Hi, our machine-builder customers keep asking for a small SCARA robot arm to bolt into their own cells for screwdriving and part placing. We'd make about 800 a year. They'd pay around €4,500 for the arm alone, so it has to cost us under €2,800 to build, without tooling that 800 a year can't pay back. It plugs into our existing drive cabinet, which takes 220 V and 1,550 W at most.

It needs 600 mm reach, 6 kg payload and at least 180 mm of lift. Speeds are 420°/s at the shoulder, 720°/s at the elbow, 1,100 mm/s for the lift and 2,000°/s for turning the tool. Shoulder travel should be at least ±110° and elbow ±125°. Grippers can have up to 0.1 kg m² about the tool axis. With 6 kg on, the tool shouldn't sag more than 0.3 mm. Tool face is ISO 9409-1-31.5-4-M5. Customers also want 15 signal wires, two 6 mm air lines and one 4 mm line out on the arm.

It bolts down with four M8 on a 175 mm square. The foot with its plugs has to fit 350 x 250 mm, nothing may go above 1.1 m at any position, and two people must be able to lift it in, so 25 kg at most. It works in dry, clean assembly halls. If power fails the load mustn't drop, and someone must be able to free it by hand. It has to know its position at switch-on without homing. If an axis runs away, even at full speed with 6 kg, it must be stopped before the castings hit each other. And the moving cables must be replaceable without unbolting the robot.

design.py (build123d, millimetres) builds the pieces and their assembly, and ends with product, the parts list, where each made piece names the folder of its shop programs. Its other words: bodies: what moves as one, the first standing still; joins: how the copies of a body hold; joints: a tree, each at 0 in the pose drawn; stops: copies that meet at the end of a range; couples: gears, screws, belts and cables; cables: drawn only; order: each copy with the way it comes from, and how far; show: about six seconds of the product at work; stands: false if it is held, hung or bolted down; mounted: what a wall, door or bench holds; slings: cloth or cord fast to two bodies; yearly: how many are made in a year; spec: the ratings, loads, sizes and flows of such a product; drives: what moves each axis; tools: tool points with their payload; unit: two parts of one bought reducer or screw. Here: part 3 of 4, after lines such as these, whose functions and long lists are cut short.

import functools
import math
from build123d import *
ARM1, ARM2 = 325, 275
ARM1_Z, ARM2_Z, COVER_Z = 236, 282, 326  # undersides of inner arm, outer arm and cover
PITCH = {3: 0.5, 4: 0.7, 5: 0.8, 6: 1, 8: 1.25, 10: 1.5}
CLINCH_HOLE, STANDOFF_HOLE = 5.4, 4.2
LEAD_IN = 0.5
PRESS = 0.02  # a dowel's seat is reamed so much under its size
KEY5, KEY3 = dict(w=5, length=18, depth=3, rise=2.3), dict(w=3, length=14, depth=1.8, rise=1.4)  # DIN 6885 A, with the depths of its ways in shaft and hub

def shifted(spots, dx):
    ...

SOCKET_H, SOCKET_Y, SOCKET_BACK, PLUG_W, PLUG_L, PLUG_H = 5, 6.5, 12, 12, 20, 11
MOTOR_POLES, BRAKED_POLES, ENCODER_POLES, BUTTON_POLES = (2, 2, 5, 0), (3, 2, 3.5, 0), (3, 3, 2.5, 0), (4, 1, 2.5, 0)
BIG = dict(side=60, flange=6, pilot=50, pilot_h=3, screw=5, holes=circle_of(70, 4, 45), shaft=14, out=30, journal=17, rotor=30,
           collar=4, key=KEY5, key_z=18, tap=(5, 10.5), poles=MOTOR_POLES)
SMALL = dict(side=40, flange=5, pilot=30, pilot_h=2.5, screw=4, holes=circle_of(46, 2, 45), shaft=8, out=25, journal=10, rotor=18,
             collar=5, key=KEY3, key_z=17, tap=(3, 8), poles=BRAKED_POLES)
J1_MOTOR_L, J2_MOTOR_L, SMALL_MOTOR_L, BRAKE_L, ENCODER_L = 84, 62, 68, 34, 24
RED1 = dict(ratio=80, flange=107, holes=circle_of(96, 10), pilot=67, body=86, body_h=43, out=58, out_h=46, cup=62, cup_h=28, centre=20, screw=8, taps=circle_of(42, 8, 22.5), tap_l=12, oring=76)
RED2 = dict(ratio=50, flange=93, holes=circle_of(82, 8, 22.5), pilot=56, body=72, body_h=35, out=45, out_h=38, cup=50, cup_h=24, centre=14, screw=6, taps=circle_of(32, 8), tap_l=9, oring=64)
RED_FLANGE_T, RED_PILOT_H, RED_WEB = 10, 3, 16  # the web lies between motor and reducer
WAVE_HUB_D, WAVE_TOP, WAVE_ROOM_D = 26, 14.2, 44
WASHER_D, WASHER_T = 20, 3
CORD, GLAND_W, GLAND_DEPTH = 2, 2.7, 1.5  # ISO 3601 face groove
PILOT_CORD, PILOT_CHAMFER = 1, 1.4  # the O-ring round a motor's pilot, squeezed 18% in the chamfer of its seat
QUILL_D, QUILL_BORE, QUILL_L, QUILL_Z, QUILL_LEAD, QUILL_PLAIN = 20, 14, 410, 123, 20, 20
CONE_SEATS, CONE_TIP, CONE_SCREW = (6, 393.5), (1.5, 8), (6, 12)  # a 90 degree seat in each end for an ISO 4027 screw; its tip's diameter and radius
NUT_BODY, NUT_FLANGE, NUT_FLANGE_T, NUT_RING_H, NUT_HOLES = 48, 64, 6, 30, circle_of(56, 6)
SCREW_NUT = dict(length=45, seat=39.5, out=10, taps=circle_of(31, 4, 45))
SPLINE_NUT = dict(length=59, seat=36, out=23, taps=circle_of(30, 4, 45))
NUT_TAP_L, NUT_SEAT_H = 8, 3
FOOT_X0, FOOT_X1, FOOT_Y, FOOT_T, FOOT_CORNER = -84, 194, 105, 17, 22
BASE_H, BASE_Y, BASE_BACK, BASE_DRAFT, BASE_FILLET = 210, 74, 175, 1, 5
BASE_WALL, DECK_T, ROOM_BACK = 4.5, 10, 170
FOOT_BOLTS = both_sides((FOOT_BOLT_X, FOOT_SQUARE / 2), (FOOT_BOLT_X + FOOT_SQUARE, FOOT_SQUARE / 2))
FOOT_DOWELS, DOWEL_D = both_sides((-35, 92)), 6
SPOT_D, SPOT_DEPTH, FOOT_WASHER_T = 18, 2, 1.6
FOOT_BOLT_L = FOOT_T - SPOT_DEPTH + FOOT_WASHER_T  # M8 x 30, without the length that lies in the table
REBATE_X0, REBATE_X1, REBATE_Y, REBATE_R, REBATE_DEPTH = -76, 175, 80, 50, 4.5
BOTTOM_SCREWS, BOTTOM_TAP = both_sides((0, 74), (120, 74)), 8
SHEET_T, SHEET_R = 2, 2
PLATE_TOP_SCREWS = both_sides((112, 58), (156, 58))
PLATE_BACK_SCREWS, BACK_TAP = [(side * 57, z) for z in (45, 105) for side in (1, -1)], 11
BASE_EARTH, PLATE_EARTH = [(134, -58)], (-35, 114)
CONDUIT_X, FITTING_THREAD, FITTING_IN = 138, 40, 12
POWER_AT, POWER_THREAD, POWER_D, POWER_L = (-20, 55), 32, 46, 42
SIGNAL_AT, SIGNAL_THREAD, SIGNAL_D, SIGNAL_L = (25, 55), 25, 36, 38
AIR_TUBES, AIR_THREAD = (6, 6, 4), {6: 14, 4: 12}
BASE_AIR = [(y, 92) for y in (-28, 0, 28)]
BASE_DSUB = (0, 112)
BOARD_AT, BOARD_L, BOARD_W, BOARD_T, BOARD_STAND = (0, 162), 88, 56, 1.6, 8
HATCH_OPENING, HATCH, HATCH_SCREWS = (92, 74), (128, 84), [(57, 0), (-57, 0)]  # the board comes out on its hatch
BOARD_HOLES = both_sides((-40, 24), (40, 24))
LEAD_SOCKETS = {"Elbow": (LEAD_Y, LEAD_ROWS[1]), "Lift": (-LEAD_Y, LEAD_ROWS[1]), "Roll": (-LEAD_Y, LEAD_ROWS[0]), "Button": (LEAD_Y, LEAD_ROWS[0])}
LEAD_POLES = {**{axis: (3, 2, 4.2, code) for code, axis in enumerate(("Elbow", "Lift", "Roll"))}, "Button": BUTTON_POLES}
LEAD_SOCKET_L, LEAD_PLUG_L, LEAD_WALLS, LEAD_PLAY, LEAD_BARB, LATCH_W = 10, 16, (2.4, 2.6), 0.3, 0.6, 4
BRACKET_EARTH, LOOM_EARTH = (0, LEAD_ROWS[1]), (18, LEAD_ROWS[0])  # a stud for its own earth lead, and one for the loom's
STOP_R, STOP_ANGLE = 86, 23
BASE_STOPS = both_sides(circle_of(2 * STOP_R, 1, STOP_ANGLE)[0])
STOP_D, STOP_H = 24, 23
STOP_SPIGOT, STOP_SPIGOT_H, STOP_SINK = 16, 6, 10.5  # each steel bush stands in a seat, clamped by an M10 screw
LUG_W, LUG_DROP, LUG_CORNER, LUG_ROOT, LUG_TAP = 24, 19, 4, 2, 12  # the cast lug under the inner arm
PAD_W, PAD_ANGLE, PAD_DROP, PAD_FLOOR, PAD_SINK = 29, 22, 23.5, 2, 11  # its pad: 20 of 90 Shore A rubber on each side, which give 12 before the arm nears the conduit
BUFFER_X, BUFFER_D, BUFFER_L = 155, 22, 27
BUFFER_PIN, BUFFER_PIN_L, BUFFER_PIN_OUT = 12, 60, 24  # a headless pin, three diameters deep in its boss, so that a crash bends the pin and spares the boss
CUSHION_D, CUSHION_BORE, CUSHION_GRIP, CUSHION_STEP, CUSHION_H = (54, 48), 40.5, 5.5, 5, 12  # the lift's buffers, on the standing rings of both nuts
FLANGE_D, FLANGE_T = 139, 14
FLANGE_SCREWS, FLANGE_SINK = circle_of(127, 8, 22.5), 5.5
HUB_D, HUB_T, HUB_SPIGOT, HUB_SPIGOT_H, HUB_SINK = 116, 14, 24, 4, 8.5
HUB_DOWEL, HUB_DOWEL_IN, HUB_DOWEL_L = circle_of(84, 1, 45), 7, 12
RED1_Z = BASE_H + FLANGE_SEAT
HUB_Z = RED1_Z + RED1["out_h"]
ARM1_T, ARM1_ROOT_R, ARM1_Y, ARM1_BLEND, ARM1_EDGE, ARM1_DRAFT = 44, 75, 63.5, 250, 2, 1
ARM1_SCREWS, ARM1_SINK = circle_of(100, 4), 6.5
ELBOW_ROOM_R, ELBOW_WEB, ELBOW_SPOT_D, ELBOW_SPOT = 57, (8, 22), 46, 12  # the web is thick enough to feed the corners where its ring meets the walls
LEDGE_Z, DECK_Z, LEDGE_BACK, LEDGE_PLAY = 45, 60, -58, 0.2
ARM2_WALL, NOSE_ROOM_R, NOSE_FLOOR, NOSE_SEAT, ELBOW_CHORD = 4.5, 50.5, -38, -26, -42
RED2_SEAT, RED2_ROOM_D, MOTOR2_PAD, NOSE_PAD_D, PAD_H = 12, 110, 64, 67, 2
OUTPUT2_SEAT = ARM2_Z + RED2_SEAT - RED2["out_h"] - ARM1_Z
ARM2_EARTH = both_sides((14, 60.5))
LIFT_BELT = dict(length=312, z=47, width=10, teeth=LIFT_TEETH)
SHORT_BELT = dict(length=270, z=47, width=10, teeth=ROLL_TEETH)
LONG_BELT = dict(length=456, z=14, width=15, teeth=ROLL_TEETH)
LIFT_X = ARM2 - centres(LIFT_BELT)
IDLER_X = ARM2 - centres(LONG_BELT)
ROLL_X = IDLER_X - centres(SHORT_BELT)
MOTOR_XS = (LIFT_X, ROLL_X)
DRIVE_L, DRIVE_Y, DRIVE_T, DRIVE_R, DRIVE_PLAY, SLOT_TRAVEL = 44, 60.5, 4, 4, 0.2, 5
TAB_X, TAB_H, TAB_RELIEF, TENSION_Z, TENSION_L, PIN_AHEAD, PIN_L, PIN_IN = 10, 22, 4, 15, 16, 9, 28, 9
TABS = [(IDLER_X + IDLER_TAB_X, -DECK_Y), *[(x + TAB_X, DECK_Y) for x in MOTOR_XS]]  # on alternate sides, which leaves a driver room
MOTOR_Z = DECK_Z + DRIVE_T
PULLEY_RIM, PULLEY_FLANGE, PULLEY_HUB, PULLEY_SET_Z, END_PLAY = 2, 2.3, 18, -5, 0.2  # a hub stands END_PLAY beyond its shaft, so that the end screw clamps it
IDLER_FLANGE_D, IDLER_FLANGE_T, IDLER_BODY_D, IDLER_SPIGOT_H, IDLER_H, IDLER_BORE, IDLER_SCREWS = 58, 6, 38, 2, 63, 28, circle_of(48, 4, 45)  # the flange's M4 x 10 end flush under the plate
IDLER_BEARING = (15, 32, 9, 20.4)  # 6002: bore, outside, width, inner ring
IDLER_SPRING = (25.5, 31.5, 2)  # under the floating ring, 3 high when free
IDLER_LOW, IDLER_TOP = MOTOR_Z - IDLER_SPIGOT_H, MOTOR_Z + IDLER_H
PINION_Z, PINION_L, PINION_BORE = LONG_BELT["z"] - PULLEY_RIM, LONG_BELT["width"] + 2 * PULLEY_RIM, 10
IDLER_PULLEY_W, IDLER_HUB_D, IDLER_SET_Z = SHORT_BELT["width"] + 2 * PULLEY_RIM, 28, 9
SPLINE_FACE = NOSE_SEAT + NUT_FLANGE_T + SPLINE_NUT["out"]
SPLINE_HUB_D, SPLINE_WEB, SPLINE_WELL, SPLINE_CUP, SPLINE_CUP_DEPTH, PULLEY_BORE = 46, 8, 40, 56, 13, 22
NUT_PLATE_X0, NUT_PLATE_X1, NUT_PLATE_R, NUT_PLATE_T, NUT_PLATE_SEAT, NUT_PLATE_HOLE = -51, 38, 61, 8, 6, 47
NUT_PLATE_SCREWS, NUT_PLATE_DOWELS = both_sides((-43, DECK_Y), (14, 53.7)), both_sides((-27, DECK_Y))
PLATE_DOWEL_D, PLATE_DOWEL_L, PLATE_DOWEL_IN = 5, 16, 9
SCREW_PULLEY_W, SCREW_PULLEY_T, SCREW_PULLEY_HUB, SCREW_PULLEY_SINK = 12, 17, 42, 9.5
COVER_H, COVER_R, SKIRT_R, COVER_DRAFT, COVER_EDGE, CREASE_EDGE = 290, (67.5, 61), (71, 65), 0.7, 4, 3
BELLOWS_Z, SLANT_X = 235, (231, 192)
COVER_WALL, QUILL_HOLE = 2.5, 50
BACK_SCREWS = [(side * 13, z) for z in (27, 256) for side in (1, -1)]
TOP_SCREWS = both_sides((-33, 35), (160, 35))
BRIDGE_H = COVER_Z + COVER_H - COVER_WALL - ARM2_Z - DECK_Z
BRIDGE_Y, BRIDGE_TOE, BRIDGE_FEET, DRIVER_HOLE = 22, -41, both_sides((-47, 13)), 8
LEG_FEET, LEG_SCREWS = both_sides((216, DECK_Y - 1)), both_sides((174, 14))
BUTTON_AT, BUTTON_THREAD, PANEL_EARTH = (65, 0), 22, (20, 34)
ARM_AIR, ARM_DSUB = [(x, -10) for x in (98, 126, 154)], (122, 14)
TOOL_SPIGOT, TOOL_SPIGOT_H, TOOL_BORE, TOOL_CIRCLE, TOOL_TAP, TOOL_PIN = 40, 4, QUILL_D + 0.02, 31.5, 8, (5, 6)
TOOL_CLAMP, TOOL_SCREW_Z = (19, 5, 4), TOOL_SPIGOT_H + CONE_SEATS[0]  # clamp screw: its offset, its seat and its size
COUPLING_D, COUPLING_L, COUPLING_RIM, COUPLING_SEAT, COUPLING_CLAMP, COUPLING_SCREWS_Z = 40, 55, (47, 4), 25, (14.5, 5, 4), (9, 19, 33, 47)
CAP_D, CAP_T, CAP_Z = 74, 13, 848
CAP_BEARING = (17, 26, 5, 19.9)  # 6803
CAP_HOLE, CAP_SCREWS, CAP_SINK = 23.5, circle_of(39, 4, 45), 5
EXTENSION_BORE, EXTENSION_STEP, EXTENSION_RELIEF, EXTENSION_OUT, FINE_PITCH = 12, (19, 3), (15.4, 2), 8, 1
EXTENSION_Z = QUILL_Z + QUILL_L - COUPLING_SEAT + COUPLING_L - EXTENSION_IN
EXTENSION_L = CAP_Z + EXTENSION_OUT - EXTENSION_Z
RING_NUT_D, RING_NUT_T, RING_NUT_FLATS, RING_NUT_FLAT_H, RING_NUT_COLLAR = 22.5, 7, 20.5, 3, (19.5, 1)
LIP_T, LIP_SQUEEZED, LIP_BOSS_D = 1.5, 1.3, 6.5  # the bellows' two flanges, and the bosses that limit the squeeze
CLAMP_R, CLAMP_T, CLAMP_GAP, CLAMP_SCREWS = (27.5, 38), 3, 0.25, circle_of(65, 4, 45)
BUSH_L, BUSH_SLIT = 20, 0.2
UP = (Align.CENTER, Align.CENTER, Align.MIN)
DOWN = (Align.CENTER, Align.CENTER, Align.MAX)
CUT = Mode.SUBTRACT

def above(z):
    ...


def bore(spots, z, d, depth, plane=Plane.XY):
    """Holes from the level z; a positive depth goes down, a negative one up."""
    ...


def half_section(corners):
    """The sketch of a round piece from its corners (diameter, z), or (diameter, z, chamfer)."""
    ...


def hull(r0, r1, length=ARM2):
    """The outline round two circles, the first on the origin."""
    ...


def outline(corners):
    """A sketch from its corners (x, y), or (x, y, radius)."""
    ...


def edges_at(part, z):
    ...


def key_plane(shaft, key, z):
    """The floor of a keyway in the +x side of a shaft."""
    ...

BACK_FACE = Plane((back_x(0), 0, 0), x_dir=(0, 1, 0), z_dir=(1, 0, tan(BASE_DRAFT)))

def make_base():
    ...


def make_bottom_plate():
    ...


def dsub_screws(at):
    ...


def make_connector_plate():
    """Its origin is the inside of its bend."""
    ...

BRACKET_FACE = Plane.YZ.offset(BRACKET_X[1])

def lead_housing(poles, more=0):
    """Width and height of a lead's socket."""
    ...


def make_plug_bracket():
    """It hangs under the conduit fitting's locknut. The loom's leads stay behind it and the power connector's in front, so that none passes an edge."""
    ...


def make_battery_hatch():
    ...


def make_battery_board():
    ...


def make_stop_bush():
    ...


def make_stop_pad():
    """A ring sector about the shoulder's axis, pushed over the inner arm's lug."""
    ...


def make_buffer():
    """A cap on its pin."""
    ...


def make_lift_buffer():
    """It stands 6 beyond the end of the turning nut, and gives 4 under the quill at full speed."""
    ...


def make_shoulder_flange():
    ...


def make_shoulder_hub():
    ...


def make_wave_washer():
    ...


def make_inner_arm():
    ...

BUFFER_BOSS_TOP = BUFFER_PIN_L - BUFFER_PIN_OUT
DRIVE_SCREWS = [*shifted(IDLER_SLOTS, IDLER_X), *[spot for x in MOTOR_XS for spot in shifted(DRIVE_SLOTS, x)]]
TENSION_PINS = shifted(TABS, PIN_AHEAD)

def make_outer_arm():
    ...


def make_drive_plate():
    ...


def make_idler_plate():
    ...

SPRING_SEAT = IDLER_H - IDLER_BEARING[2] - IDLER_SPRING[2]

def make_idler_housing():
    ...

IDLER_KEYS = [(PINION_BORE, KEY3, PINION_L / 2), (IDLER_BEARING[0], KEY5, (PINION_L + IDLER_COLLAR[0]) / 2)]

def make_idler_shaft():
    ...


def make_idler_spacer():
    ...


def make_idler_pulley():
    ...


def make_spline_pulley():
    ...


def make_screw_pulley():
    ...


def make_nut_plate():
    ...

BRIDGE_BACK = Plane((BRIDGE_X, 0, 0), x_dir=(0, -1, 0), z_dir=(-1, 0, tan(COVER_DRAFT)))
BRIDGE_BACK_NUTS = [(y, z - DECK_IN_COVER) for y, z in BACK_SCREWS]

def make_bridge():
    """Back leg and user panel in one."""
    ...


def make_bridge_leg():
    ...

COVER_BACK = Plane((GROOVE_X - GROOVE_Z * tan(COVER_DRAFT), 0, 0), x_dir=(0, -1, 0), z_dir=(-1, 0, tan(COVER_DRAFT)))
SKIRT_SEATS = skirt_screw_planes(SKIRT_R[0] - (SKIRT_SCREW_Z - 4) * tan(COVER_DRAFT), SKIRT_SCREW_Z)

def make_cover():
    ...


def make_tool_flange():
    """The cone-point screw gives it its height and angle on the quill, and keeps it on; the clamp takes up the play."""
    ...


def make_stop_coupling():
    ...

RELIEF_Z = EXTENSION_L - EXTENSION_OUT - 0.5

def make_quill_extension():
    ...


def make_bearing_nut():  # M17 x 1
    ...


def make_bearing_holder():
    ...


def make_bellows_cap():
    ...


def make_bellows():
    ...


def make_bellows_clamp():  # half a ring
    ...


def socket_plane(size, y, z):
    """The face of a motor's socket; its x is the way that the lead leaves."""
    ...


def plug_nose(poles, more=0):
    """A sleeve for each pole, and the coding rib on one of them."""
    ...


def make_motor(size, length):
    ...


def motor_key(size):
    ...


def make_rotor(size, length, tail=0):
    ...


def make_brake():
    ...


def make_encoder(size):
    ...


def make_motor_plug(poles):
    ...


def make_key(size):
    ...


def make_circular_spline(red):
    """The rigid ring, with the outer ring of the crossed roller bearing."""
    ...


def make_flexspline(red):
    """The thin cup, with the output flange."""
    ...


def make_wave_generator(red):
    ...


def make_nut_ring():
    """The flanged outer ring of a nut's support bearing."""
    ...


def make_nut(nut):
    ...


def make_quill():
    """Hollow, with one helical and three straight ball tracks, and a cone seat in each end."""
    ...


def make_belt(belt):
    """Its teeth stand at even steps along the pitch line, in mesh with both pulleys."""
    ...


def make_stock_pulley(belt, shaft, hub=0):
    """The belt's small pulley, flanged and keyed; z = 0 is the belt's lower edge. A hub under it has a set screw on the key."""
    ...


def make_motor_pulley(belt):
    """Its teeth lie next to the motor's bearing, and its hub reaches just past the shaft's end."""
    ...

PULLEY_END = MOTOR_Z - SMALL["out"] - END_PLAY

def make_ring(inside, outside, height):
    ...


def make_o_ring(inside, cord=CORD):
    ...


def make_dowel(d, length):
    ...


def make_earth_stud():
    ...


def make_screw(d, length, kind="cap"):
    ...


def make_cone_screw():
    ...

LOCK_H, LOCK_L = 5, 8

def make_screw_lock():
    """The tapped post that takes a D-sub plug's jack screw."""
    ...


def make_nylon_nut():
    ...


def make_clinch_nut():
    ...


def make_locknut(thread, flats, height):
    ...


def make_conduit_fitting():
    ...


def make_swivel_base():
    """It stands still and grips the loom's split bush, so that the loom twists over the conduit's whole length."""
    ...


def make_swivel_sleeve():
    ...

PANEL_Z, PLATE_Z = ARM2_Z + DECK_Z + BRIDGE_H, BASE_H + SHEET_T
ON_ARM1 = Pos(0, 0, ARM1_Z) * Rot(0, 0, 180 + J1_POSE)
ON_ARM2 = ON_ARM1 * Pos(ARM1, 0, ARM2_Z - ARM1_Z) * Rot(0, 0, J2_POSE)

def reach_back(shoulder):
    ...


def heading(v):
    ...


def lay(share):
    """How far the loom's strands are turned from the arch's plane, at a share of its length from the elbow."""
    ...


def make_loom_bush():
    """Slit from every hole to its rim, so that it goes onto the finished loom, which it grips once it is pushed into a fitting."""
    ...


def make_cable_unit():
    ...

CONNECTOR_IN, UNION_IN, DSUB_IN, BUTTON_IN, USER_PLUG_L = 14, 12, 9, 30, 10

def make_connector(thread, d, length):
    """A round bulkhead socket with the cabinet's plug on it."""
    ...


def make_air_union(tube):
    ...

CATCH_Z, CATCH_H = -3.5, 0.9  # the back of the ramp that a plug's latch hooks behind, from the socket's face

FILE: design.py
def make_lead_socket(poles):
    """An insulating housing with recessed contacts; its flange lies on the bracket, and two ears snap in behind it."""
    width, height = lead_housing(poles)
    x, y, face = width / 2, height / 2, LEAD_SOCKET_L
    ear = outline([(x, -7), (x + LEAD_PLAY / 2 + LEAD_BARB, -SHEET_T - 0.1), (x, -SHEET_T - 0.1)])
    slit = outline([(x - 0.8, -8.5), (x - 0.8, -0.6), (x, -0.6), (x, 0), (x - 1.8, 0), (x - 1.8, -8.5)])
    with BuildPart() as connector:
        Box(width, height, 2 * LEAD_SOCKET_L)
        Box(*lead_housing(poles, 4), 1.5, align=UP)
        for side in (Plane.XZ, Plane.XZ.rotated((0, 0, 180))):
            extrude(side * ear, y, both=True)
            extrude(side * slit, y, both=True, mode=CUT)
        extrude(Plane.YZ * outline([(y, face - 0.5), (y, face + CATCH_Z), (y + CATCH_H, face + CATCH_Z)]), LATCH_W / 2, both=True)
        extrude(above(face) * plug_nose(poles), -SOCKET_H, mode=CUT)
    return connector.part


def make_lead_plug(poles):
    """It is pushed straight in until its latch clicks; a thumb on the latch's tail frees it."""
    width, height = lead_housing(poles)
    y, hook = height / 2, CATCH_Z - 0.1
    under, over = y + CATCH_H + 0.2, y + CATCH_H + 1.2
    latch = outline([(y, 4), (under, 4), (under, hook), (y + CATCH_H - LEAD_BARB, hook), (under, hook - 2.5), (over, hook - 2.5), (over, 13), (under, 13), (under, 5), (y, 5)])
    with BuildPart() as plug:
        Box(width, height, LEAD_PLUG_L, align=UP)
        chamfer(edges_at(plug, LEAD_PLUG_L), 0.5)
        extrude(Plane.YZ * latch, LATCH_W / 2, both=True)
        extrude(plug_nose(poles), 0.5 - SOCKET_H)
    return plug.part


def header_plan(more=0):
    x, y = 10 + more, 2.2 + more
    return outline([(-x, y), (-x, 1.2 - y), (1.2 - x, -y), (x, -y), (x, y)])


def make_user_plug():
    with BuildPart() as plug:
        Box(22, 8, USER_PLUG_L, align=DOWN)
        chamfer(edges_at(plug, -USER_PLUG_L), 0.5)
        extrude(header_plan(PRESS), SOCKET_H - 0.5)
    return plug.part


def make_dsub():
    """With a keyed header in its back for the loom's plug."""
    with BuildPart() as dsub:
        with BuildSketch():
            RectangleRounded(39.1, 12.5, 1.5)
        extrude(amount=1)
        shell = outline([(-12.6, 4, 2), (-11.3, -4, 2), (11.3, -4, 2), (12.6, 4, 2)])
        extrude(shell, 7)
        extrude(shell, -DSUB_IN)
        extrude(above(-DSUB_IN) * header_plan(), SOCKET_H, mode=CUT)
        bore([(x * 2.74, 1.42) for x in (k - 3.5 for k in range(8))] + [(x * 2.74, -1.42) for x in range(-3, 4)], 7, 1.1, 4)
        bore(dsub_screws((0, 0)), 0, 3.1, -1)
    return dsub.part


BUTTON_SOCKET = Plane((0, 0, -BUTTON_IN), x_dir=(-1, 0, 0), z_dir=(0, 0, -1))


def make_button():
    with BuildPart() as button:
        revolve(half_section([(0, -BUTTON_IN), (18, -BUTTON_IN, 1), (18, -12), (BUTTON_THREAD, -12, LEAD_IN), (BUTTON_THREAD, 0), (27, 0), (27, 8, LEAD_IN), (25, 8), (25, 22.5), (0, 22.5)]))
        fillet(edges_at(button, 22.5), 10)
        extrude(BUTTON_SOCKET * plug_nose(BUTTON_POLES), -SOCKET_H, mode=CUT)
    return button.part


LUG_T, LUG_OUT, LUG_H, LUG_WASHER_T, STUD_L = 0.8, 8, 10, 0.5, 8


def make_earth_lug():
    with BuildPart() as lug:
        extrude(hull(4, 2.5, LUG_OUT), LUG_T)
        with Locations((LUG_OUT, 0, 0)):
            Cylinder(2, LUG_H, align=UP)
        bore([(0, 0)], 0, 4.3, -LUG_T)
    return lug.part


# ================================================================ places
FLIP = Rot(180, 0, 0)


def at(place, spots, z, turn=Rot(0, 0, 0)):
    return [place * Pos(x, y, z) * turn for x, y in spots]


def point(place, x=0, y=0, z=0):
    return [round(v, 3) for v in (place * Pos(x, y, z)).position]


def way(place, x=0, y=0, z=0):
    return [round(v, 5) for v in (place * Pos(x, y, z)).position - place.position]


FLOOR = Pos(0, 0, 0)
ON_FLANGE = Pos(0, 0, BASE_H)
ON_RED1, ON_MOTOR1 = Pos(0, 0, RED1_Z), Pos(0, 0, RED1_Z - RED_WEB)
ON_HUB = ON_ARM1 * Pos(0, 0, HUB_Z - ARM1_Z)
ON_BACK = BACK_FACE.location * Pos(0, 0, SHEET_T)
ON_HATCH = ON_BACK * Pos(*BOARD_AT)
ON_BOARD = ON_HATCH * Pos(0, 0, SHEET_T - BOARD_STAND) * Rot(0, 180, 0)
ON_BASE_FITTING = Pos(CONDUIT_X, 0, PLATE_Z)
ON_RED2 = ON_ARM2 * Pos(0, 0, RED2_SEAT) * Rot(0, 0, -90) * FLIP
ON_MOTOR2 = ON_RED2 * Pos(0, 0, -RED_WEB)
ON_MOTOR3, ON_MOTOR4 = (ON_ARM2 * Pos(x, 0, MOTOR_Z) * Rot(0, 0, 90) * FLIP for x in (LIFT_X, ROLL_X))
ON_PULLEY3, ON_PULLEY4 = (ON_ARM2 * Pos(x, 0, belt["z"]) * Rot(0, 0, 90) for x, belt in ((LIFT_X, LIFT_BELT), (ROLL_X, SHORT_BELT)))
ON_IDLER = ON_ARM2 * Pos(IDLER_X, 0, 0)
ON_NOSE = ON_ARM2 * Pos(ARM2, 0, 0)
ON_SPLINE = ON_NOSE * Pos(0, 0, NOSE_SEAT + NUT_FLANGE_T)
ON_SCREW = ON_NOSE * Pos(0, 0, DECK_Z + NUT_PLATE_SEAT) * FLIP
ON_QUILL = ON_NOSE * Pos(0, 0, QUILL_Z - ARM2_Z)
ON_TOOL = ON_QUILL * Pos(0, 0, -TOOL_SPIGOT_H)
ON_COUPLING = ON_QUILL * Pos(0, 0, QUILL_L - COUPLING_SEAT)
ON_CAP = ON_NOSE * Pos(0, 0, CAP_Z - ARM2_Z)
ON_DECK = ON_ARM2 * Pos(0, 0, DECK_Z)
ON_PANEL = ON_DECK * Pos(0, 0, BRIDGE_H)
ON_COVER = ON_ARM2 * Pos(0, 0, COVER_Z - ARM2_Z)
ON_LEDGE = ON_COVER * Pos(ARM2, 0, BELLOWS_Z)
ON_CONDUIT = Pos(*point(ON_ARM2)[:2], 0) * Rot(0, 0, heading(reach_back(0)))
LOOM_BUSHES = [ON_CONDUIT * Pos(reach_back(0).length, 0, PLATE_Z - FITTING_IN + BUSH_L) * Rot(0, 180, 0) * Rot(0, 0, lay(1)), ON_PANEL * Pos(0, 0, -FITTING_IN)]
SIDEWAYS, ACROSS = Rot(0, 90, 0), Rot(-90, 0, 0)  # z turned to +x, and to +y
MOTORS = {"Shoulder": (ON_MOTOR1, BIG, J1_MOTOR_L, 0), "Elbow": (ON_MOTOR2, BIG, J2_MOTOR_L, 0), "Lift": (ON_MOTOR3, SMALL, SMALL_MOTOR_L, BRAKE_L), "Roll": (ON_MOTOR4, SMALL, SMALL_MOTOR_L, BRAKE_L)}
ENCODERS = {name: place * Pos(0, 0, -length - brake) for name, (place, size, length, brake) in MOTORS.items()}
POWER_PLUGS = {name: place * socket_plane(size, SOCKET_Y, SOCKET_BACK - length).location for name, (place, size, length, brake) in MOTORS.items()}
ENCODER_PLUGS = {name: ENCODERS[name] * socket_plane(size, -SOCKET_Y, -SOCKET_BACK).location for name, (place, size, length, brake) in MOTORS.items()}
UNIONS = [*at(ON_BACK, BASE_AIR, 0), *at(ON_PANEL, ARM_AIR, 0)]
DSUBS = [ON_BACK * Pos(*BASE_DSUB), ON_PANEL * Pos(*ARM_DSUB)]
STOPS = at(FLOOR, BASE_STOPS, BASE_H)
ON_BUFFER = ON_ARM2 * Pos(BUFFER_X, 0, 0) * FLIP
ON_PINION = ON_IDLER * Pos(0, 0, PINION_Z)
ON_BRACKET = Pos(CONDUIT_X, 0, BASE_H)
ON_SOCKETS = ON_BRACKET * BRACKET_FACE.location
LEAD_SEATS = {name: ON_SOCKETS * Pos(*spot) for name, spot in LEAD_SOCKETS.items()}
LEAD_PLUGS = {name: p * Pos(0, 0, LEAD_SOCKET_L) for name, p in LEAD_SEATS.items()}
USER_PLUGS = [p * Pos(0, 0, -DSUB_IN) for p in DSUBS]
BUTTON_PLUG = ON_PANEL * Pos(*BUTTON_AT) * BUTTON_SOCKET.location
IDLER_BEARINGS = at(ON_IDLER, [(0, 0)], IDLER_LOW) + at(ON_IDLER, [(0, 0)], IDLER_TOP - IDLER_BEARING[2])
UNDER_PANEL = Pos(0, 0, -SHEET_T) * FLIP
EARTH_STUDS = [ON_BACK * Pos(*PLATE_EARTH) * Rot(0, 0, 180), ON_PANEL * Pos(*PANEL_EARTH), ON_SOCKETS * Pos(*BRACKET_EARTH), ON_SOCKETS * Pos(*LOOM_EARTH) * UNDER_PANEL * Rot(0, 0, 90)]
EARTH_SEATS = [*at(FLOOR, BASE_EARTH, BASE_H - DECK_T, Rot(0, 180, 0)), *at(ON_DECK, ARM2_EARTH, 0), *[p * UNDER_PANEL for p in EARTH_STUDS]]
LUGS = [p * Pos(0, 0, LUG_WASHER_T) for p in EARTH_SEATS]


def rings(bearing):
    inside, outside, width, middle = bearing
    return make_ring(inside, middle, width), make_ring(middle + 0.2, outside, width)


if __name__ == "__main__":
    cap, button = make_screw, lambda d, length: make_screw(d, length, "button")
    stop_bush, lift_buffer, drive_plate, clamp, wave_washer = make_stop_bush(), make_lift_buffer(), make_drive_plate(), make_bellows_clamp(), make_wave_washer()
    pulley_key, pulley_washer, cone_screw, screw_lock = make_key(KEY3), make_ring(3.2, 12, 1), make_cone_screw(), make_screw_lock()
    motor_plug, braked_plug, encoder_plug, user_plug = make_motor_plug(MOTOR_POLES), make_motor_plug(BRAKED_POLES), make_motor_plug(ENCODER_POLES), make_user_plug()
    key, dsub, lug, clinch, nut_ring = make_key(KEY5), make_dsub(), make_earth_lug(), make_clinch_nut(), make_nut_ring()
    small_motor, small_rotor, brake = make_motor(SMALL, SMALL_MOTOR_L), make_rotor(SMALL, SMALL_MOTOR_L, BRAKE_L), make_brake()
    big_encoder, small_encoder, pilot_ring = make_encoder(BIG), make_encoder(SMALL), make_o_ring(BIG["pilot"], PILOT_CORD)
    earth_washer, earth_stud, earth_nut = make_ring(4.3, 8, LUG_WASHER_T), make_earth_stud(), make_locknut(4, 7, 3.2)
    nylon_nut, tension_nut, loom_bush = make_nylon_nut(), make_locknut(4, 7, 2), make_loom_bush()
    idler_inner, idler_outer = rings(IDLER_BEARING)
    cap_inner, cap_outer = rings(CAP_BEARING)

    foot_washer, slot_washer, standoff = make_ring(8.4, 16, FOOT_WASHER_T), make_ring(4.3, 9, 0.8), make_ring(3, STANDOFF_HOLE, BOARD_STAND)
    union6, union4, nut6, nut4 = make_air_union(6), make_air_union(4), make_locknut(14, 17, 4), make_locknut(12, 14, 4)
    conduit_nut, tension_pin, plate_dowel = make_locknut(FITTING_THREAD, 48, 7), make_dowel(DOWEL_D, PIN_L), make_dowel(PLATE_DOWEL_D, PLATE_DOWEL_L)
    assembly = Compound(children=[
        FLOOR * make_base(),  # Base-1
        *[p * foot_washer for p in at(FLOOR, FOOT_BOLTS, FOOT_T - SPOT_DEPTH)],  # Foot washer
        *[p * cap(8, FOOT_BOLT_L) for p in at(FLOOR, FOOT_BOLTS, FOOT_BOLT_L)],  # Foot bolt
        Pos(0, 0, REBATE_DEPTH - SHEET_T) * make_bottom_plate(),  # Bottom plate-1
        *[p * button(4, 8) for p in at(FLOOR, BOTTOM_SCREWS, REBATE_DEPTH - SHEET_T, FLIP)],  # Bottom screw
        Pos(BASE_BACK, 0, BASE_H) * make_connector_plate(),  # Connector plate-1
        *[p * button(4, 10) for p in at(FLOOR, PLATE_TOP_SCREWS, PLATE_Z) + at(ON_BACK, PLATE_BACK_SCREWS, 0)],  # Plate screw
        ON_BACK * Pos(*POWER_AT) * make_connector(POWER_THREAD, POWER_D, POWER_L),  # Power connector-1
        ON_BACK * Pos(*POWER_AT) * UNDER_PANEL * make_locknut(POWER_THREAD, 38, 5),  # Power locknut-1
        ON_BACK * Pos(*SIGNAL_AT) * make_connector(SIGNAL_THREAD, SIGNAL_D, SIGNAL_L),  # Signal connector-1
        ON_BACK * Pos(*SIGNAL_AT) * UNDER_PANEL * make_locknut(SIGNAL_THREAD, 30, 5),  # Signal locknut-1
        ON_HATCH * make_battery_hatch(),  # Battery hatch-1
        *[p * button(4, 12) for p in at(ON_HATCH, HATCH_SCREWS, SHEET_T)],  # Hatch screw
        *[p * standoff for p in at(ON_HATCH, BOARD_HOLES, SHEET_T, FLIP)],  # Board standoff
        ON_BOARD * make_battery_board(),  # Battery board-1
        *[p * button(3, 8) for p in at(ON_BOARD, BOARD_HOLES, BOARD_T)],  # Board screw
        *[p * union6 for p, d in zip(UNIONS, 2 * AIR_TUBES) if d == 6],  # Air union 6
        *[p * union4 for p, d in zip(UNIONS, 2 * AIR_TUBES) if d == 4],  # Air union 4
        *[p * UNDER_PANEL * nut6 for p, d in zip(UNIONS, 2 * AIR_TUBES) if d == 6],  # Union nut 6
        *[p * UNDER_PANEL * nut4 for p, d in zip(UNIONS, 2 * AIR_TUBES) if d == 4],  # Union nut 4
        *[p * dsub for p in DSUBS],  # User connector
        *[q * screw_lock for p in DSUBS for q in at(p, dsub_screws((0, 0)), 1)],  # User connector screw
        *[p * user_plug for p in USER_PLUGS],  # User plug
        *[q * nylon_nut for p in DSUBS for q in at(p, dsub_screws((0, 0)), 0, UNDER_PANEL)],  # User connector nut
        *[p * earth_washer for p in EARTH_SEATS],  # Earth washer
        *[p * lug for p in LUGS],  # Earth lug
        *[p * Pos(0, 0, LUG_T) * cap(4, 8) for p in LUGS[:3]],  # Earth screw
        *[p * FLIP * earth_stud for p in EARTH_STUDS],  # Earth stud
        *[p * Pos(0, 0, LUG_T) * earth_nut for p in LUGS[3:]],  # Earth nut
        *[p * stop_bush for p in STOPS],  # Stop bush
        *[p * Pos(0, 0, STOP_H - STOP_SINK) * cap(10, 35) for p in STOPS],  # Stop screw
        ON_ARM1 * FLIP * make_stop_pad(),  # Stop pad-1
        ON_ARM1 * FLIP * Pos(STOP_R, 0, LUG_DROP + PAD_FLOOR) * button(5, 12),  # Pad screw-1
        ON_BUFFER * make_buffer(),  # Buffer-1
        ON_BUFFER * Pos(0, 0, -BUFFER_BOSS_TOP) * make_dowel(BUFFER_PIN, BUFFER_PIN_L),  # Buffer pin-1
        *[p * Pos(0, 0, CUSHION_GRIP - NUT_RING_H) * FLIP * lift_buffer for p in (ON_SPLINE, ON_SCREW)],  # Lift buffer
        ON_FLANGE * make_shoulder_flange(),  # Shoulder flange-1
        *[p * cap(5, 20) for p in at(ON_FLANGE, FLANGE_SCREWS, FLANGE_T - FLANGE_SINK)],  # Flange screw
        ON_MOTOR1 * make_motor(BIG, J1_MOTOR_L),  # Shoulder motor-1
        ON_MOTOR1 * make_rotor(BIG, J1_MOTOR_L),  # Shoulder rotor-1
        ENCODERS["Shoulder"] * big_encoder,  # Shoulder encoder-1
        *[q * cap(5, 14) for p in (ON_MOTOR1, ON_MOTOR2) for q in at(p, BIG["holes"], -BIG["flange"], FLIP)],  # Motor screw
        *[p * Pos(0, 0, PILOT_CHAMFER * (1 - math.sqrt(0.5))) * pilot_ring for p in (ON_MOTOR1, ON_MOTOR2)],  # Motor O-ring
        *[p * key for p in (ON_MOTOR1 * motor_key(BIG).location, ON_MOTOR2 * motor_key(BIG).location, ON_PINION * key_plane(*IDLER_KEYS[1]).location)],  # Key
        *[p * wave_washer for p in (ON_RED1 * Pos(0, 0, WAVE_TOP), ON_RED2 * Pos(0, 0, WAVE_TOP), ON_IDLER * Pos(0, 0, IDLER_TOP))],  # Wave washer
        *[p * Pos(0, 0, WAVE_TOP + WASHER_T) * cap(5, 12) for p in (ON_RED1, ON_RED2)],  # Wave screw
        ON_RED1 * make_wave_generator(RED1),  # Shoulder wave generator-1
        ON_RED1 * make_circular_spline(RED1),  # Shoulder circular spline-1
        ON_HUB * Pos(0, 0, -RED1["out_h"]) * make_flexspline(RED1),  # Shoulder flexspline-1
        ON_RED1 * Pos(0, 0, -GLAND_DEPTH / 2) * make_o_ring(RED1["oring"]),  # Shoulder O-ring-1
        *[p * cap(5, 20) for p in at(ON_RED1, RED1["holes"], RED_FLANGE_T) + at(ON_RED2, RED2["holes"], RED_FLANGE_T)],  # Reducer screw
        ON_HUB * make_shoulder_hub(),  # Shoulder hub-1
        *[p * cap(8, 16) for p in at(ON_HUB, RED1["taps"], HUB_T - HUB_SINK)],  # Hub screw
        ON_HUB * Pos(*HUB_DOWEL[0], HUB_T - HUB_DOWEL_IN) * make_dowel(DOWEL_D, HUB_DOWEL_L),  # Hub dowel-1
        ON_ARM1 * make_inner_arm(),  # Inner arm-1
        *[p * cap(6, 16) for p in at(ON_ARM1, ARM1_SCREWS, ARM1_T - ARM1_SINK)],  # Arm screw
        *[p * cap(6, 16) for p in at(ON_ARM1, shifted(RED2["taps"], ARM1), ELBOW_SPOT, FLIP)],  # Output screw
        ON_ARM1 * Pos(ARM1, 0, OUTPUT2_SEAT + RED2["out_h"]) * FLIP * make_flexspline(RED2),  # Elbow flexspline-1
        ON_RED2 * make_circular_spline(RED2),  # Elbow circular spline-1
        ON_RED2 * make_wave_generator(RED2),  # Elbow wave generator-1
        ON_RED2 * Pos(0, 0, -GLAND_DEPTH / 2) * make_o_ring(RED2["oring"]),  # Elbow O-ring-1
        ON_MOTOR2 * make_motor(BIG, J2_MOTOR_L),  # Elbow motor-1
        ON_MOTOR2 * make_rotor(BIG, J2_MOTOR_L),  # Elbow rotor-1
        ENCODERS["Elbow"] * big_encoder,  # Elbow encoder-1
        ON_ARM2 * make_outer_arm(),  # Outer arm-1
        *[ON_DECK * Pos(x, 0, 0) * drive_plate for x in MOTOR_XS],  # Drive plate
        ON_DECK * Pos(IDLER_X, 0, 0) * make_idler_plate(),  # Idler plate-1
        *[p * slot_washer for p in at(ON_ARM2, DRIVE_SCREWS, MOTOR_Z)],  # Slot washer
        *[p * cap(4, 12) for p in at(ON_ARM2, DRIVE_SCREWS, MOTOR_Z + 0.8)],  # Slot screw
        *[p * tension_pin for p in at(ON_DECK, TENSION_PINS, -PIN_IN)],  # Tension pin
        *[p * make_screw(4, TENSION_L, "set") for p in at(ON_DECK, shifted(TENSION_PINS, -DOWEL_D / 2 - TENSION_L), TENSION_Z, Rot(0, -90, 0))],  # Tension screw
        *[p * tension_nut for p in at(ON_DECK, shifted(TABS, -DRIVE_T), TENSION_Z, Rot(0, -90, 0))],  # Tension nut
        *[p * cap(4, 10) for p in at(ON_IDLER, IDLER_SCREWS, MOTOR_Z + IDLER_FLANGE_T) + [q for x in MOTOR_XS for q in at(ON_ARM2, shifted(SMALL["holes"], x), MOTOR_Z + SMALL["flange"])]],  # Drive screw
        ON_MOTOR3 * small_motor,  # Lift motor-1
        ON_MOTOR3 * small_rotor,  # Lift rotor-1
        ON_MOTOR3 * Pos(0, 0, -SMALL_MOTOR_L) * brake,  # Lift brake-1
        ENCODERS["Lift"] * small_encoder,  # Lift encoder-1
        ON_PULLEY3 * make_motor_pulley(LIFT_BELT),  # Lift pulley-1
        ON_MOTOR4 * small_motor,  # Roll motor-1
        ON_MOTOR4 * small_rotor,  # Roll rotor-1
        ON_MOTOR4 * Pos(0, 0, -SMALL_MOTOR_L) * brake,  # Roll brake-1
        ENCODERS["Roll"] * small_encoder,  # Roll encoder-1
        ON_PULLEY4 * make_motor_pulley(SHORT_BELT),  # Roll pulley-1
        *[p * Pos(SMALL["shaft"] / 2 - KEY3["depth"] + KEY3["w"] + 4, 0, PULLEY_SET_Z) * SIDEWAYS * make_screw(3, 4, "set") for p in (ON_PULLEY3, ON_PULLEY4)],  # Pulley set screw
        *[p * pulley_key for p in (ON_MOTOR3 * motor_key(SMALL).location, ON_MOTOR4 * motor_key(SMALL).location, ON_PINION * key_plane(*IDLER_KEYS[0]).location)],  # Pulley key
        *[ON_ARM2 * Pos(x, 0, PULLEY_END) * FLIP * pulley_washer for x in MOTOR_XS],  # Pulley washer
        *[ON_ARM2 * Pos(x, 0, PULLEY_END - 1) * FLIP * cap(3, 8) for x in MOTOR_XS],  # Pulley end screw
        *[POWER_PLUGS[axis] * motor_plug for axis in ("Shoulder", "Elbow")],  # Motor plug
        *[POWER_PLUGS[axis] * braked_plug for axis in ("Lift", "Roll")],  # Braked motor plug
        *[p * encoder_plug for p in ENCODER_PLUGS.values()],  # Encoder plug
        ON_IDLER * Pos(0, 0, MOTOR_Z) * make_idler_housing(),  # Idler housing-1
        *[p * idler_outer for p in IDLER_BEARINGS],  # Idler outer ring
        *[p * idler_inner for p in IDLER_BEARINGS],  # Idler inner ring
        ON_IDLER * Pos(0, 0, IDLER_LOW + IDLER_BEARING[2]) * make_idler_spacer(),  # Idler spacer-1
        ON_IDLER * Pos(0, 0, MOTOR_Z + SPRING_SEAT) * make_ring(*IDLER_SPRING),  # Bearing spring-1
        ON_PINION * make_idler_shaft(),  # Idler shaft-1
        ON_IDLER * Pos(0, 0, IDLER_TOP + WASHER_T) * cap(5, 12),  # Idler screw-1
        ON_PINION * Pos(0, 0, PINION_L) * make_idler_pulley(),  # Idler pulley-1
        ON_PINION * Pos(IDLER_BEARING[0] / 2 - KEY5["depth"] + KEY5["w"] + 5, 0, PINION_L + IDLER_SET_Z) * SIDEWAYS * make_screw(4, 5, "set"),  # Idler set screw-1
        ON_PINION * Pos(0, 0, PULLEY_RIM) * make_stock_pulley(LONG_BELT, PINION_BORE),  # Idler pinion-1
        ON_PINION * FLIP * make_ring(4.3, 12, 1),  # Idler washer-1
        ON_PINION * FLIP * Pos(0, 0, 1) * cap(4, 10),  # Pinion screw-1
        ON_ARM2 * Pos(LIFT_X, 0, LIFT_BELT["z"]) * make_belt(LIFT_BELT),  # Lift belt-1
        ON_ARM2 * Pos(ROLL_X, 0, SHORT_BELT["z"]) * make_belt(SHORT_BELT),  # Short roll belt-1
        ON_ARM2 * Pos(IDLER_X, 0, LONG_BELT["z"]) * make_belt(LONG_BELT),  # Long roll belt-1
        ON_SPLINE * nut_ring,  # Spline nut ring-1
        ON_SPLINE * make_nut(SPLINE_NUT),  # Spline nut-1
        ON_NOSE * Pos(0, 0, SPLINE_FACE) * make_spline_pulley(),  # Spline pulley-1
        ON_DECK * Pos(ARM2, 0, 0) * make_nut_plate(),  # Nut plate-1
        *[p * plate_dowel for p in at(ON_NOSE, NUT_PLATE_DOWELS, DECK_Z - PLATE_DOWEL_IN)],  # Plate dowel
        *[p * cap(4, 16) for p in at(ON_NOSE, NUT_PLATE_SCREWS, DECK_Z + NUT_PLATE_T)],  # Nut plate screw
        ON_SCREW * nut_ring,  # Screw nut ring-1
        ON_SCREW * make_nut(SCREW_NUT),  # Screw nut-1
        ON_SCREW * Pos(0, 0, SCREW_NUT["out"]) * make_screw_pulley(),  # Screw pulley-1
        *[p * cap(4, 12) for p in at(ON_SPLINE, NUT_HOLES, 0) + at(ON_SCREW, NUT_HOLES, -NUT_FLANGE_T, FLIP)],  # Ring screw
        *[p * cap(4, 14) for p in at(ON_SPLINE, SPLINE_NUT["taps"], SPLINE_NUT["out"] + SPLINE_WEB) + at(ON_SCREW, SCREW_NUT["taps"], SCREW_NUT["out"] + SCREW_PULLEY_T - SCREW_PULLEY_SINK)],  # Pulley screw
        ON_QUILL * make_quill(),  # Quill-1
        ON_TOOL * make_tool_flange(),  # Tool flange-1
        ON_COUPLING * make_stop_coupling(),  # Stop coupling-1
        ON_TOOL * Pos(*TOOL_CLAMP[:2], TOOL_SCREW_Z) * ACROSS * cap(4, 16),  # Tool flange screw-1
        *[ON_QUILL * Pos(0, CONE_TIP[1] + CONE_SCREW[1], z) * ACROSS * cone_screw for z in CONE_SEATS],  # Cone screw
        *[ON_COUPLING * Pos(*COUPLING_CLAMP[:2], z) * ACROSS * cap(4, 16) for z in COUPLING_SCREWS_Z],  # Coupling screw
        ON_NOSE * Pos(0, 0, EXTENSION_Z - ARM2_Z) * make_quill_extension(),  # Quill extension-1
        ON_CAP * Pos(0, 0, -CAP_BEARING[2]) * cap_inner,  # Cap inner ring-1
        ON_CAP * Pos(0, 0, -CAP_BEARING[2]) * cap_outer,  # Cap outer ring-1
        ON_CAP * make_bearing_nut(),  # Bearing nut-1
        ON_CAP * make_bearing_holder(),  # Bearing holder-1
        ON_CAP * make_bellows_cap(),  # Bellows cap-1
        *[p * cap(3, 16) for p in at(ON_CAP, CAP_SCREWS, CAP_T - CAP_SINK)],  # Cap screw
        ON_LEDGE * make_bellows(),  # Bellows-1
        *[ON_LEDGE * Pos(0, 0, LIP_SQUEEZED) * Rot(0, 0, a) * clamp for a in (0, 180)],  # Bellows clamp
        *[p * button(3, 8) for p in at(ON_LEDGE, CLAMP_SCREWS, -COVER_WALL, FLIP)],  # Bellows screw
        ON_DECK * make_bridge(),  # Bridge-1
        ON_DECK * make_bridge_leg(),  # Bridge leg-1
        *[p * cap(4, 8) for p in at(ON_DECK, BRIDGE_FEET + LEG_FEET, SHEET_T)],  # Bridge screw
        *[p * clinch for p in at(ON_PANEL, TOP_SCREWS, -SHEET_T, FLIP) + at(ON_DECK * BRIDGE_BACK.location, BRIDGE_BACK_NUTS, -SHEET_T, FLIP) + at(ON_PANEL, LEG_SCREWS, -2 * SHEET_T, FLIP)],  # Clinch nut
        *[p * button(4, 8) for p in at(ON_PANEL, LEG_SCREWS, 0)],  # Panel screw
        ON_PANEL * Pos(*BUTTON_AT) * make_button(),  # Brake button-1
        ON_PANEL * Pos(*BUTTON_AT) * UNDER_PANEL * make_locknut(BUTTON_THREAD, 26, 4),  # Button nut-1
        BUTTON_PLUG * make_motor_plug(BUTTON_POLES),  # Button plug-1
        ON_COVER * make_cover(),  # Cover-1
        *[p * button(4, 8) for p in at(ON_COVER, TOP_SCREWS, COVER_H) + at(ON_COVER * COVER_BACK.location, BACK_SCREWS, 0) + [ON_COVER * s.location for s in SKIRT_SEATS]],  # Cover screw
        ON_BASE_FITTING * make_conduit_fitting(),  # Conduit fitting-1
        ON_PANEL * make_swivel_base(),  # Swivel base-1
        ON_PANEL * make_swivel_sleeve(),  # Swivel sleeve-1
        *[p * UNDER_PANEL * conduit_nut for p in (ON_BRACKET, ON_PANEL)],  # Conduit locknut
        ON_BRACKET * make_plug_bracket(),  # Plug bracket-1
        LEAD_SEATS["Elbow"] * make_lead_socket(LEAD_POLES["Elbow"]),  # Elbow lead socket-1
        LEAD_PLUGS["Elbow"] * make_lead_plug(LEAD_POLES["Elbow"]),  # Elbow lead plug-1
        LEAD_SEATS["Lift"] * make_lead_socket(LEAD_POLES["Lift"]),  # Lift lead socket-1
        LEAD_PLUGS["Lift"] * make_lead_plug(LEAD_POLES["Lift"]),  # Lift lead plug-1
        LEAD_SEATS["Roll"] * make_lead_socket(LEAD_POLES["Roll"]),  # Roll lead socket-1
        LEAD_PLUGS["Roll"] * make_lead_plug(LEAD_POLES["Roll"]),  # Roll lead plug-1
        LEAD_SEATS["Button"] * make_lead_socket(LEAD_POLES["Button"]),  # Button lead socket-1
        LEAD_PLUGS["Button"] * make_lead_plug(LEAD_POLES["Button"]),  # Button lead plug-1
        ON_CONDUIT * make_cable_unit(),  # Cable unit-1
        *[p * loom_bush for p in LOOM_BUSHES],  # Loom bush
    ])


# ================================================================ product
def n(name, first=1, last=None):
    """The copies of a piece from first to last."""
    return [f"{name}-{k}" for k in range(first, (last or first) + 1)]


def one(*names):
    return [f"{name}-1" for name in names]


def made(name, material, finish, **more):
    return {name: {"folder": name.lower().replace(" ", "_"), "material": material, "finish": finish, **more}}


def bought(names, what, material=None, finish=None, grams=None, **more):
    facts = {k: v for k, v in (("material", material), ("finish", finish), ("grams", grams)) if v}
    return {name: {"bought": what, **facts, **more} for name in names.split(", ")}


def thread(d, pitch, start, end, male=False):
    return {"male": male, "d": d, "pitch": pitch, "from": list(start), "to": list(end)}


def taps(spots, d, z, depth):
    return [thread(d, PITCH[d], (x, y, z), (x, y, z - depth)) for x, y in spots]


def bulkhead(name, nut, what, d, pitch, length, nut_h, material, finish, grams, nut_grams):
    return {**bought(name, what, material, finish, grams, threads=[thread(d, pitch, (0, 0, 0), (0, 0, -length), True)]),
            **bought(nut, f"locknut M{d}x{pitch}", material, finish.replace("#d01818", "black"), nut_grams, threads=[thread(d, pitch, (0, 0, 0), (0, 0, nut_h))])}


def servo(axis, what, case, rotor, encoder):
    size = MOTORS[axis][1]
    end = taps([(0, 0)], size["tap"][0], size["out"], size["tap"][1])
    return {**bought(f"{axis} motor", what, "aluminium", "black paint", case), **bought(f"{axis} rotor", what, "steel", "steel", rotor, threads=end),
            **bought(f"{axis} encoder", what, "PBT-GF30", "dark grey plastic", encoder)}


def lead_pair(name, what, grams):
    return {**bought(f"{name} lead socket", f"touch-proof snap-in panel socket, {what}", "PA6 V0", "black plastic", grams),
            **bought(f"{name} lead plug", f"latching crimp plug, {what}", "PA6 V0", "black plastic", grams)}


def timing_belt(name, belt, grams):
    return bought(name, f"timing belt {belt['length']}-3GT-{belt['width']}", "rubber", "black rubber", grams)


def reducer(axis, what, red, ring, cup, wave):
    return {**bought(f"{axis} circular spline", what, "steel", "steel", ring), **bought(f"{axis} wave generator", what, "steel", "steel", wave),
            **bought(f"{axis} flexspline", what, "steel", "steel", cup, threads=taps(red["taps"], red["screw"], red["out_h"], red["tap_l"]))}


SET_SCREW_HOLE = [thread(3, PITCH[3], (PULLEY_HUB / 2, 0, PULLEY_SET_Z), (SMALL["shaft"] / 2 + KEY3["rise"], 0, PULLEY_SET_Z))]
WHITE, BAR, SHEET = "#e2e2e0 paint", "aluminium 6061-T6", "aluminium 5052-H32"
CASTING = "aluminium A356"
SMALL_SERVO = "AC servo motor 200 V 100 W 0.32 N m, 40 mm flange, keyed shaft, 24 V spring-applied brake, 17-bit absolute encoder"
BALL_SCREW, BALL_SPLINE = "ball screw spline shaft 20 x 20, hollow, with rotary ball screw nut", "rotary ball spline nut 20 with support bearing"
SWIVEL = "swivel conduit fitting 42.5, M40x1.5, bore 30"
PIECES = {
    **made("Base", CASTING, WHITE), **made("Inner arm", CASTING, WHITE), **made("Outer arm", CASTING, WHITE), **made("Cover", "ABS V0", "#e6e6e4 plastic"),
    **made("Bottom plate", SHEET, WHITE), **made("Connector plate", SHEET, WHITE), **made("Bridge", SHEET, WHITE), **made("Bridge leg", SHEET, WHITE),
    **made("Battery board", "FR4", "green"), **made("Battery hatch", SHEET, WHITE), **made("Bellows", "rubber CR", "black rubber"),
    **made("Buffer", "TPU", "black rubber"), **made("Stop pad", "rubber NBR", "#707070 plastic"), **made("Lift buffer", "TPU", "#8c8c8a plastic"), **made("Stop bush", "steel C45", "zinc steel"),
    **made("Shoulder flange", BAR, "aluminium"), **made("Shoulder hub", "aluminium 7075-T6", "aluminium"), **made("Wave washer", "steel C45", "blackened steel"),
    **made("Drive plate", "mild steel S235", "zinc steel"), **made("Idler housing", BAR, "aluminium"), **made("Idler shaft", "steel C45", "blackened steel"),
    **made("Idler spacer", "steel C45", "blackened steel"), **made("Idler pulley", BAR, "aluminium"), **made("Idler plate", "mild steel S235", "zinc steel"),
    **made("Spline pulley", BAR, "aluminium"), **made("Screw pulley", BAR, "aluminium"), **made("Nut plate", BAR, "aluminium"),
    **made("Tool flange", "stainless steel 303", "stainless steel"), **made("Stop coupling", BAR, "aluminium"), **made("Bearing holder", BAR, "aluminium"),
    **made("Bellows cap", BAR, "aluminium"), **made("Bellows clamp", "mild steel S235", "blackened steel"), **made("Plug bracket", SHEET, "aluminium"),
    **made("Quill extension", BAR, "aluminium", threads=[thread(CAP_BEARING[0], FINE_PITCH, (0, 0, EXTENSION_L), (0, 0, RELIEF_Z + EXTENSION_RELIEF[1]), True)]),
    **made("Bearing nut", "steel C45", "blackened steel", threads=[thread(CAP_BEARING[0], FINE_PITCH, (0, 0, 0), (0, 0, RING_NUT_T))]),
    **servo("Shoulder", "AC servo motor 200 V 400 W 1.27 N m, 60 mm flange, lip seal, 17-bit absolute encoder", 830, 300, 70),
    **servo("Elbow", "AC servo motor 200 V 200 W 0.64 N m, 60 mm flange, lip seal, 17-bit absolute encoder", 540, 210, 70),
    **servo("Lift", SMALL_SERVO, 340, 100, 40), **servo("Roll", SMALL_SERVO, 340, 100, 40), **bought("Lift brake, Roll brake", SMALL_SERVO, "steel", "steel", 200),
    **reducer("Shoulder", "strain wave reducer size 25, 80:1, with crossed roller bearing", RED1, 950, 380, 170),
    **reducer("Elbow", "strain wave reducer size 20, 50:1, with crossed roller bearing", RED2, 660, 200, 120),

    **bought("Quill", BALL_SCREW, "bearing steel 100Cr6", "steel", 455), **bought("Screw nut ring", BALL_SCREW, "steel", "steel", 170),
    **bought("Screw nut", BALL_SCREW, "steel", "steel", 220, threads=taps(SCREW_NUT["taps"], 4, SCREW_NUT["out"], NUT_TAP_L)),
    **bought("Spline nut ring", BALL_SPLINE, "steel", "steel", 140), **bought("Spline nut", BALL_SPLINE, "steel", "steel", 190, threads=taps(SPLINE_NUT["taps"], 4, SPLINE_NUT["out"], NUT_TAP_L)),
    **timing_belt("Lift belt", LIFT_BELT, 8), **timing_belt("Short roll belt", SHORT_BELT, 7), **timing_belt("Long roll belt", LONG_BELT, 17),
    **bought("Lift pulley", "timing pulley 32-3GT-10, flanged, bore 8 with keyway", "aluminium", "aluminium", 28, threads=SET_SCREW_HOLE),
    **bought("Roll pulley", "timing pulley 20-3GT-10, flanged, bore 8 with keyway", "aluminium", "aluminium", 12, threads=SET_SCREW_HOLE),
    **bought("Idler pinion", "timing pulley 20-3GT-15, flanged, bore 10 with keyway", "steel", "blackened steel", 26),
    **bought("Idler inner ring, Idler outer ring", "BEARING 6002"), **bought("Cap inner ring, Cap outer ring", "BEARING 6803"),
    **bought("Bearing spring", "wave spring washer for 32 mm bearings, 3 high when free, 60 N at 2", "spring steel", "blackened steel", 1),
    **bought("Shoulder O-ring", "ORING 76x2", "rubber NBR"), **bought("Elbow O-ring", "ORING 64x2", "rubber NBR"), **bought("Motor O-ring", "ORING 50x1", "rubber NBR"),
    **bought("Key", "parallel key DIN 6885 A 5x5x18", "steel", "steel", 3), **bought("Pulley key", "parallel key DIN 6885 A 3x3x14", "steel", "steel", 1),
    **bought("Idler washer", "washer DIN 9021 4.3", "steel", "zinc steel", 0.8), **bought("Pulley washer", "wide washer 3.2 x 12 x 1", "steel", "zinc steel", 0.8),
    **bought("Motor plug", "keyed power plug, angled, 4 poles at 5 mm, 250 V 10 A", "PA6", "black plastic", 6),
    **bought("Braked motor plug", "keyed power and brake plug, angled, 6 poles at 3.5 mm, 250 V 5 A", "PA6", "black plastic", 6),
    **bought("Encoder plug", "keyed signal plug, angled, 9 poles at 2.5 mm, 50 V 1 A", "PA6", "black plastic", 6),
    **bought("Button plug", "keyed signal plug, angled, 4 poles in a row at 2.5 mm, 50 V 3 A", "PA6", "black plastic", 6), **bought("Earth lug", "ring terminal M4, angled", "copper", "tin", 1),
    **bought("Earth washer", "serrated lock washer DIN 6798 A 4.3", "steel", "zinc steel", 0.2), **bought("Earth stud", "STUD M4x8"), **bought("Earth nut", "ISO4032 M4"),
    **bought("User connector", "D-sub DA-15 socket with a keyed 16-pole header behind", "steel", "zinc steel", 10), **bought("User connector nut", "ISO10511 M3"),
    **bought("User connector screw", "D-sub female screw lock M3", "brass", "nickel", 1, threads=[thread(3, PITCH[3], (0, 0, 0), (0, 0, -LOCK_L), True), *taps([(0, 0)], 3, LOCK_H, LOCK_H - 1)]),
    **bought("User plug", "keyed 16-pole crimp plug", "PA6", "black plastic", 3),
    **lead_pair("Elbow", "6 poles at 4.2 mm, coding X, 250 V 7 A", 4), **lead_pair("Lift", "6 poles at 4.2 mm, coding Y, 250 V 7 A", 4),
    **lead_pair("Roll", "6 poles at 4.2 mm, coding Z, 250 V 7 A", 4), **lead_pair("Button", "4 poles in a row at 2.5 mm, 50 V 3 A", 2),
    **bulkhead("Power connector", "Power locknut", "round power connector, 28 poles, 250 V 10 A, with plug", POWER_THREAD, 1.5, CONNECTOR_IN, 5, "PA6-GF30", "black plastic", 90, 6),
    **bulkhead("Signal connector", "Signal locknut", "round signal connector, 17 poles, with plug", SIGNAL_THREAD, 1.5, CONNECTOR_IN, 5, "PA6-GF30", "black plastic", 50, 4),
    **bulkhead("Air union 6", "Union nut 6", "push-in bulkhead union for 6 mm tube", AIR_THREAD[6], 1, UNION_IN, 4, "brass", "nickel", 20, 3),
    **bulkhead("Air union 4", "Union nut 4", "push-in bulkhead union for 4 mm tube", AIR_THREAD[4], 1, UNION_IN, 4, "brass", "nickel", 15, 2),
    **bulkhead("Brake button", "Button nut", "illuminated push button 22 mm with plug-in base, 24 V 2 A", BUTTON_THREAD, 1, 12, 4, "PC", "#d01818 plastic", 20, 2),
    **bulkhead("Conduit fitting", "Conduit locknut", "snap-in conduit fitting 42.5, M40x1.5, bore 30", FITTING_THREAD, 1.5, FITTING_IN, 7, "PA6", "black plastic", 60, 7),
    **bought("Swivel base", SWIVEL, "PA6", "black plastic", 25, threads=[thread(FITTING_THREAD, 1.5, (0, 0, 0), (0, 0, -FITTING_IN), True)]), **bought("Swivel sleeve", SWIVEL, "PA6", "black plastic", 60),
    **bought("Loom bush", "slit multi-hole insert for an M40 fitting", "rubber NBR", "black rubber", 10),
    **bought("Cable unit", "corrugated conduit 42.5 with stranded robot cable loom: three motor, three encoder, user, button and earth cables and three air tubes",
             "rubber", "black plastic", 690, flexible=True),
    **bought("Foot washer", "ISO7089 M8"), **bought("Slot washer", "ISO7089 M4"), **bought("Clinch nut", "CLINCH M4"), **bought("Board standoff", "STANDOFF M3x8"),
    **bought("Hub dowel", "ISO2338 6x12"), **bought("Tension pin", "ISO2338 6x28"), **bought("Plate dowel", "ISO2338 5x16"),
    **bought("Buffer pin", "dowel pin 12 m6 x 60, 42CrMo4, quenched and tempered", "steel", "steel", 53),
    **bought("Foot bolt", "socket head bolt M8, 30 long, class 10.9, drawn down to the face of the table", "steel", "zinc steel", 17),
    **bought("Cone screw", "cone-point set screw ISO 4027 M6x12, 45H", "steel", "blackened steel", 2, threads=[thread(CONE_SCREW[0], PITCH[6], (0, 0, 0), (0, 0, 2 - CONE_SCREW[1]), True)]),
    # Cap screws are class 12.9. Those in drives, stops and on the quill, the set screws and the bearing nut are set with threadlocker, and keys with retaining compound, which are no pieces
    **bought("Stop screw", "ISO4762 M10x35", finish="zinc steel"), **bought("Pad screw", "ISO7380 M5x12"), **bought("Hatch screw", "ISO7380 M4x12", finish="stainless steel"),
    **bought("Hub screw", "ISO4762 M8x16"), **bought("Arm screw, Output screw", "ISO4762 M6x16"), **bought("Flange screw, Reducer screw", "ISO4762 M5x20"), **bought("Motor screw", "ISO4762 M5x14"),
    **bought("Wave screw, Idler screw", "ISO4762 M5x12"), **bought("Nut plate screw, Coupling screw, Tool flange screw", "ISO4762 M4x16"), **bought("Pulley screw", "ISO4762 M4x14"),
    **bought("Ring screw, Slot screw", "ISO4762 M4x12"), **bought("Drive screw, Pinion screw", "ISO4762 M4x10"), **bought("Bridge screw, Earth screw", "ISO4762 M4x8"), **bought("Cap screw", "ISO4762 M3x16"),
    **bought("Plate screw", "ISO7380 M4x10", finish="stainless steel"), **bought("Bottom screw, Panel screw, Cover screw", "ISO7380 M4x8", finish="stainless steel"),
    **bought("Bellows screw, Board screw", "ISO7380 M3x8"), **bought("Pulley end screw", "ISO4762 M3x8"),
    **bought("Tension screw", "ISO4026 M4x16"), **bought("Tension nut", "ISO4035 M4"), **bought("Idler set screw", "ISO4026 M4x5"), **bought("Pulley set screw", "ISO4026 M3x4"),
}
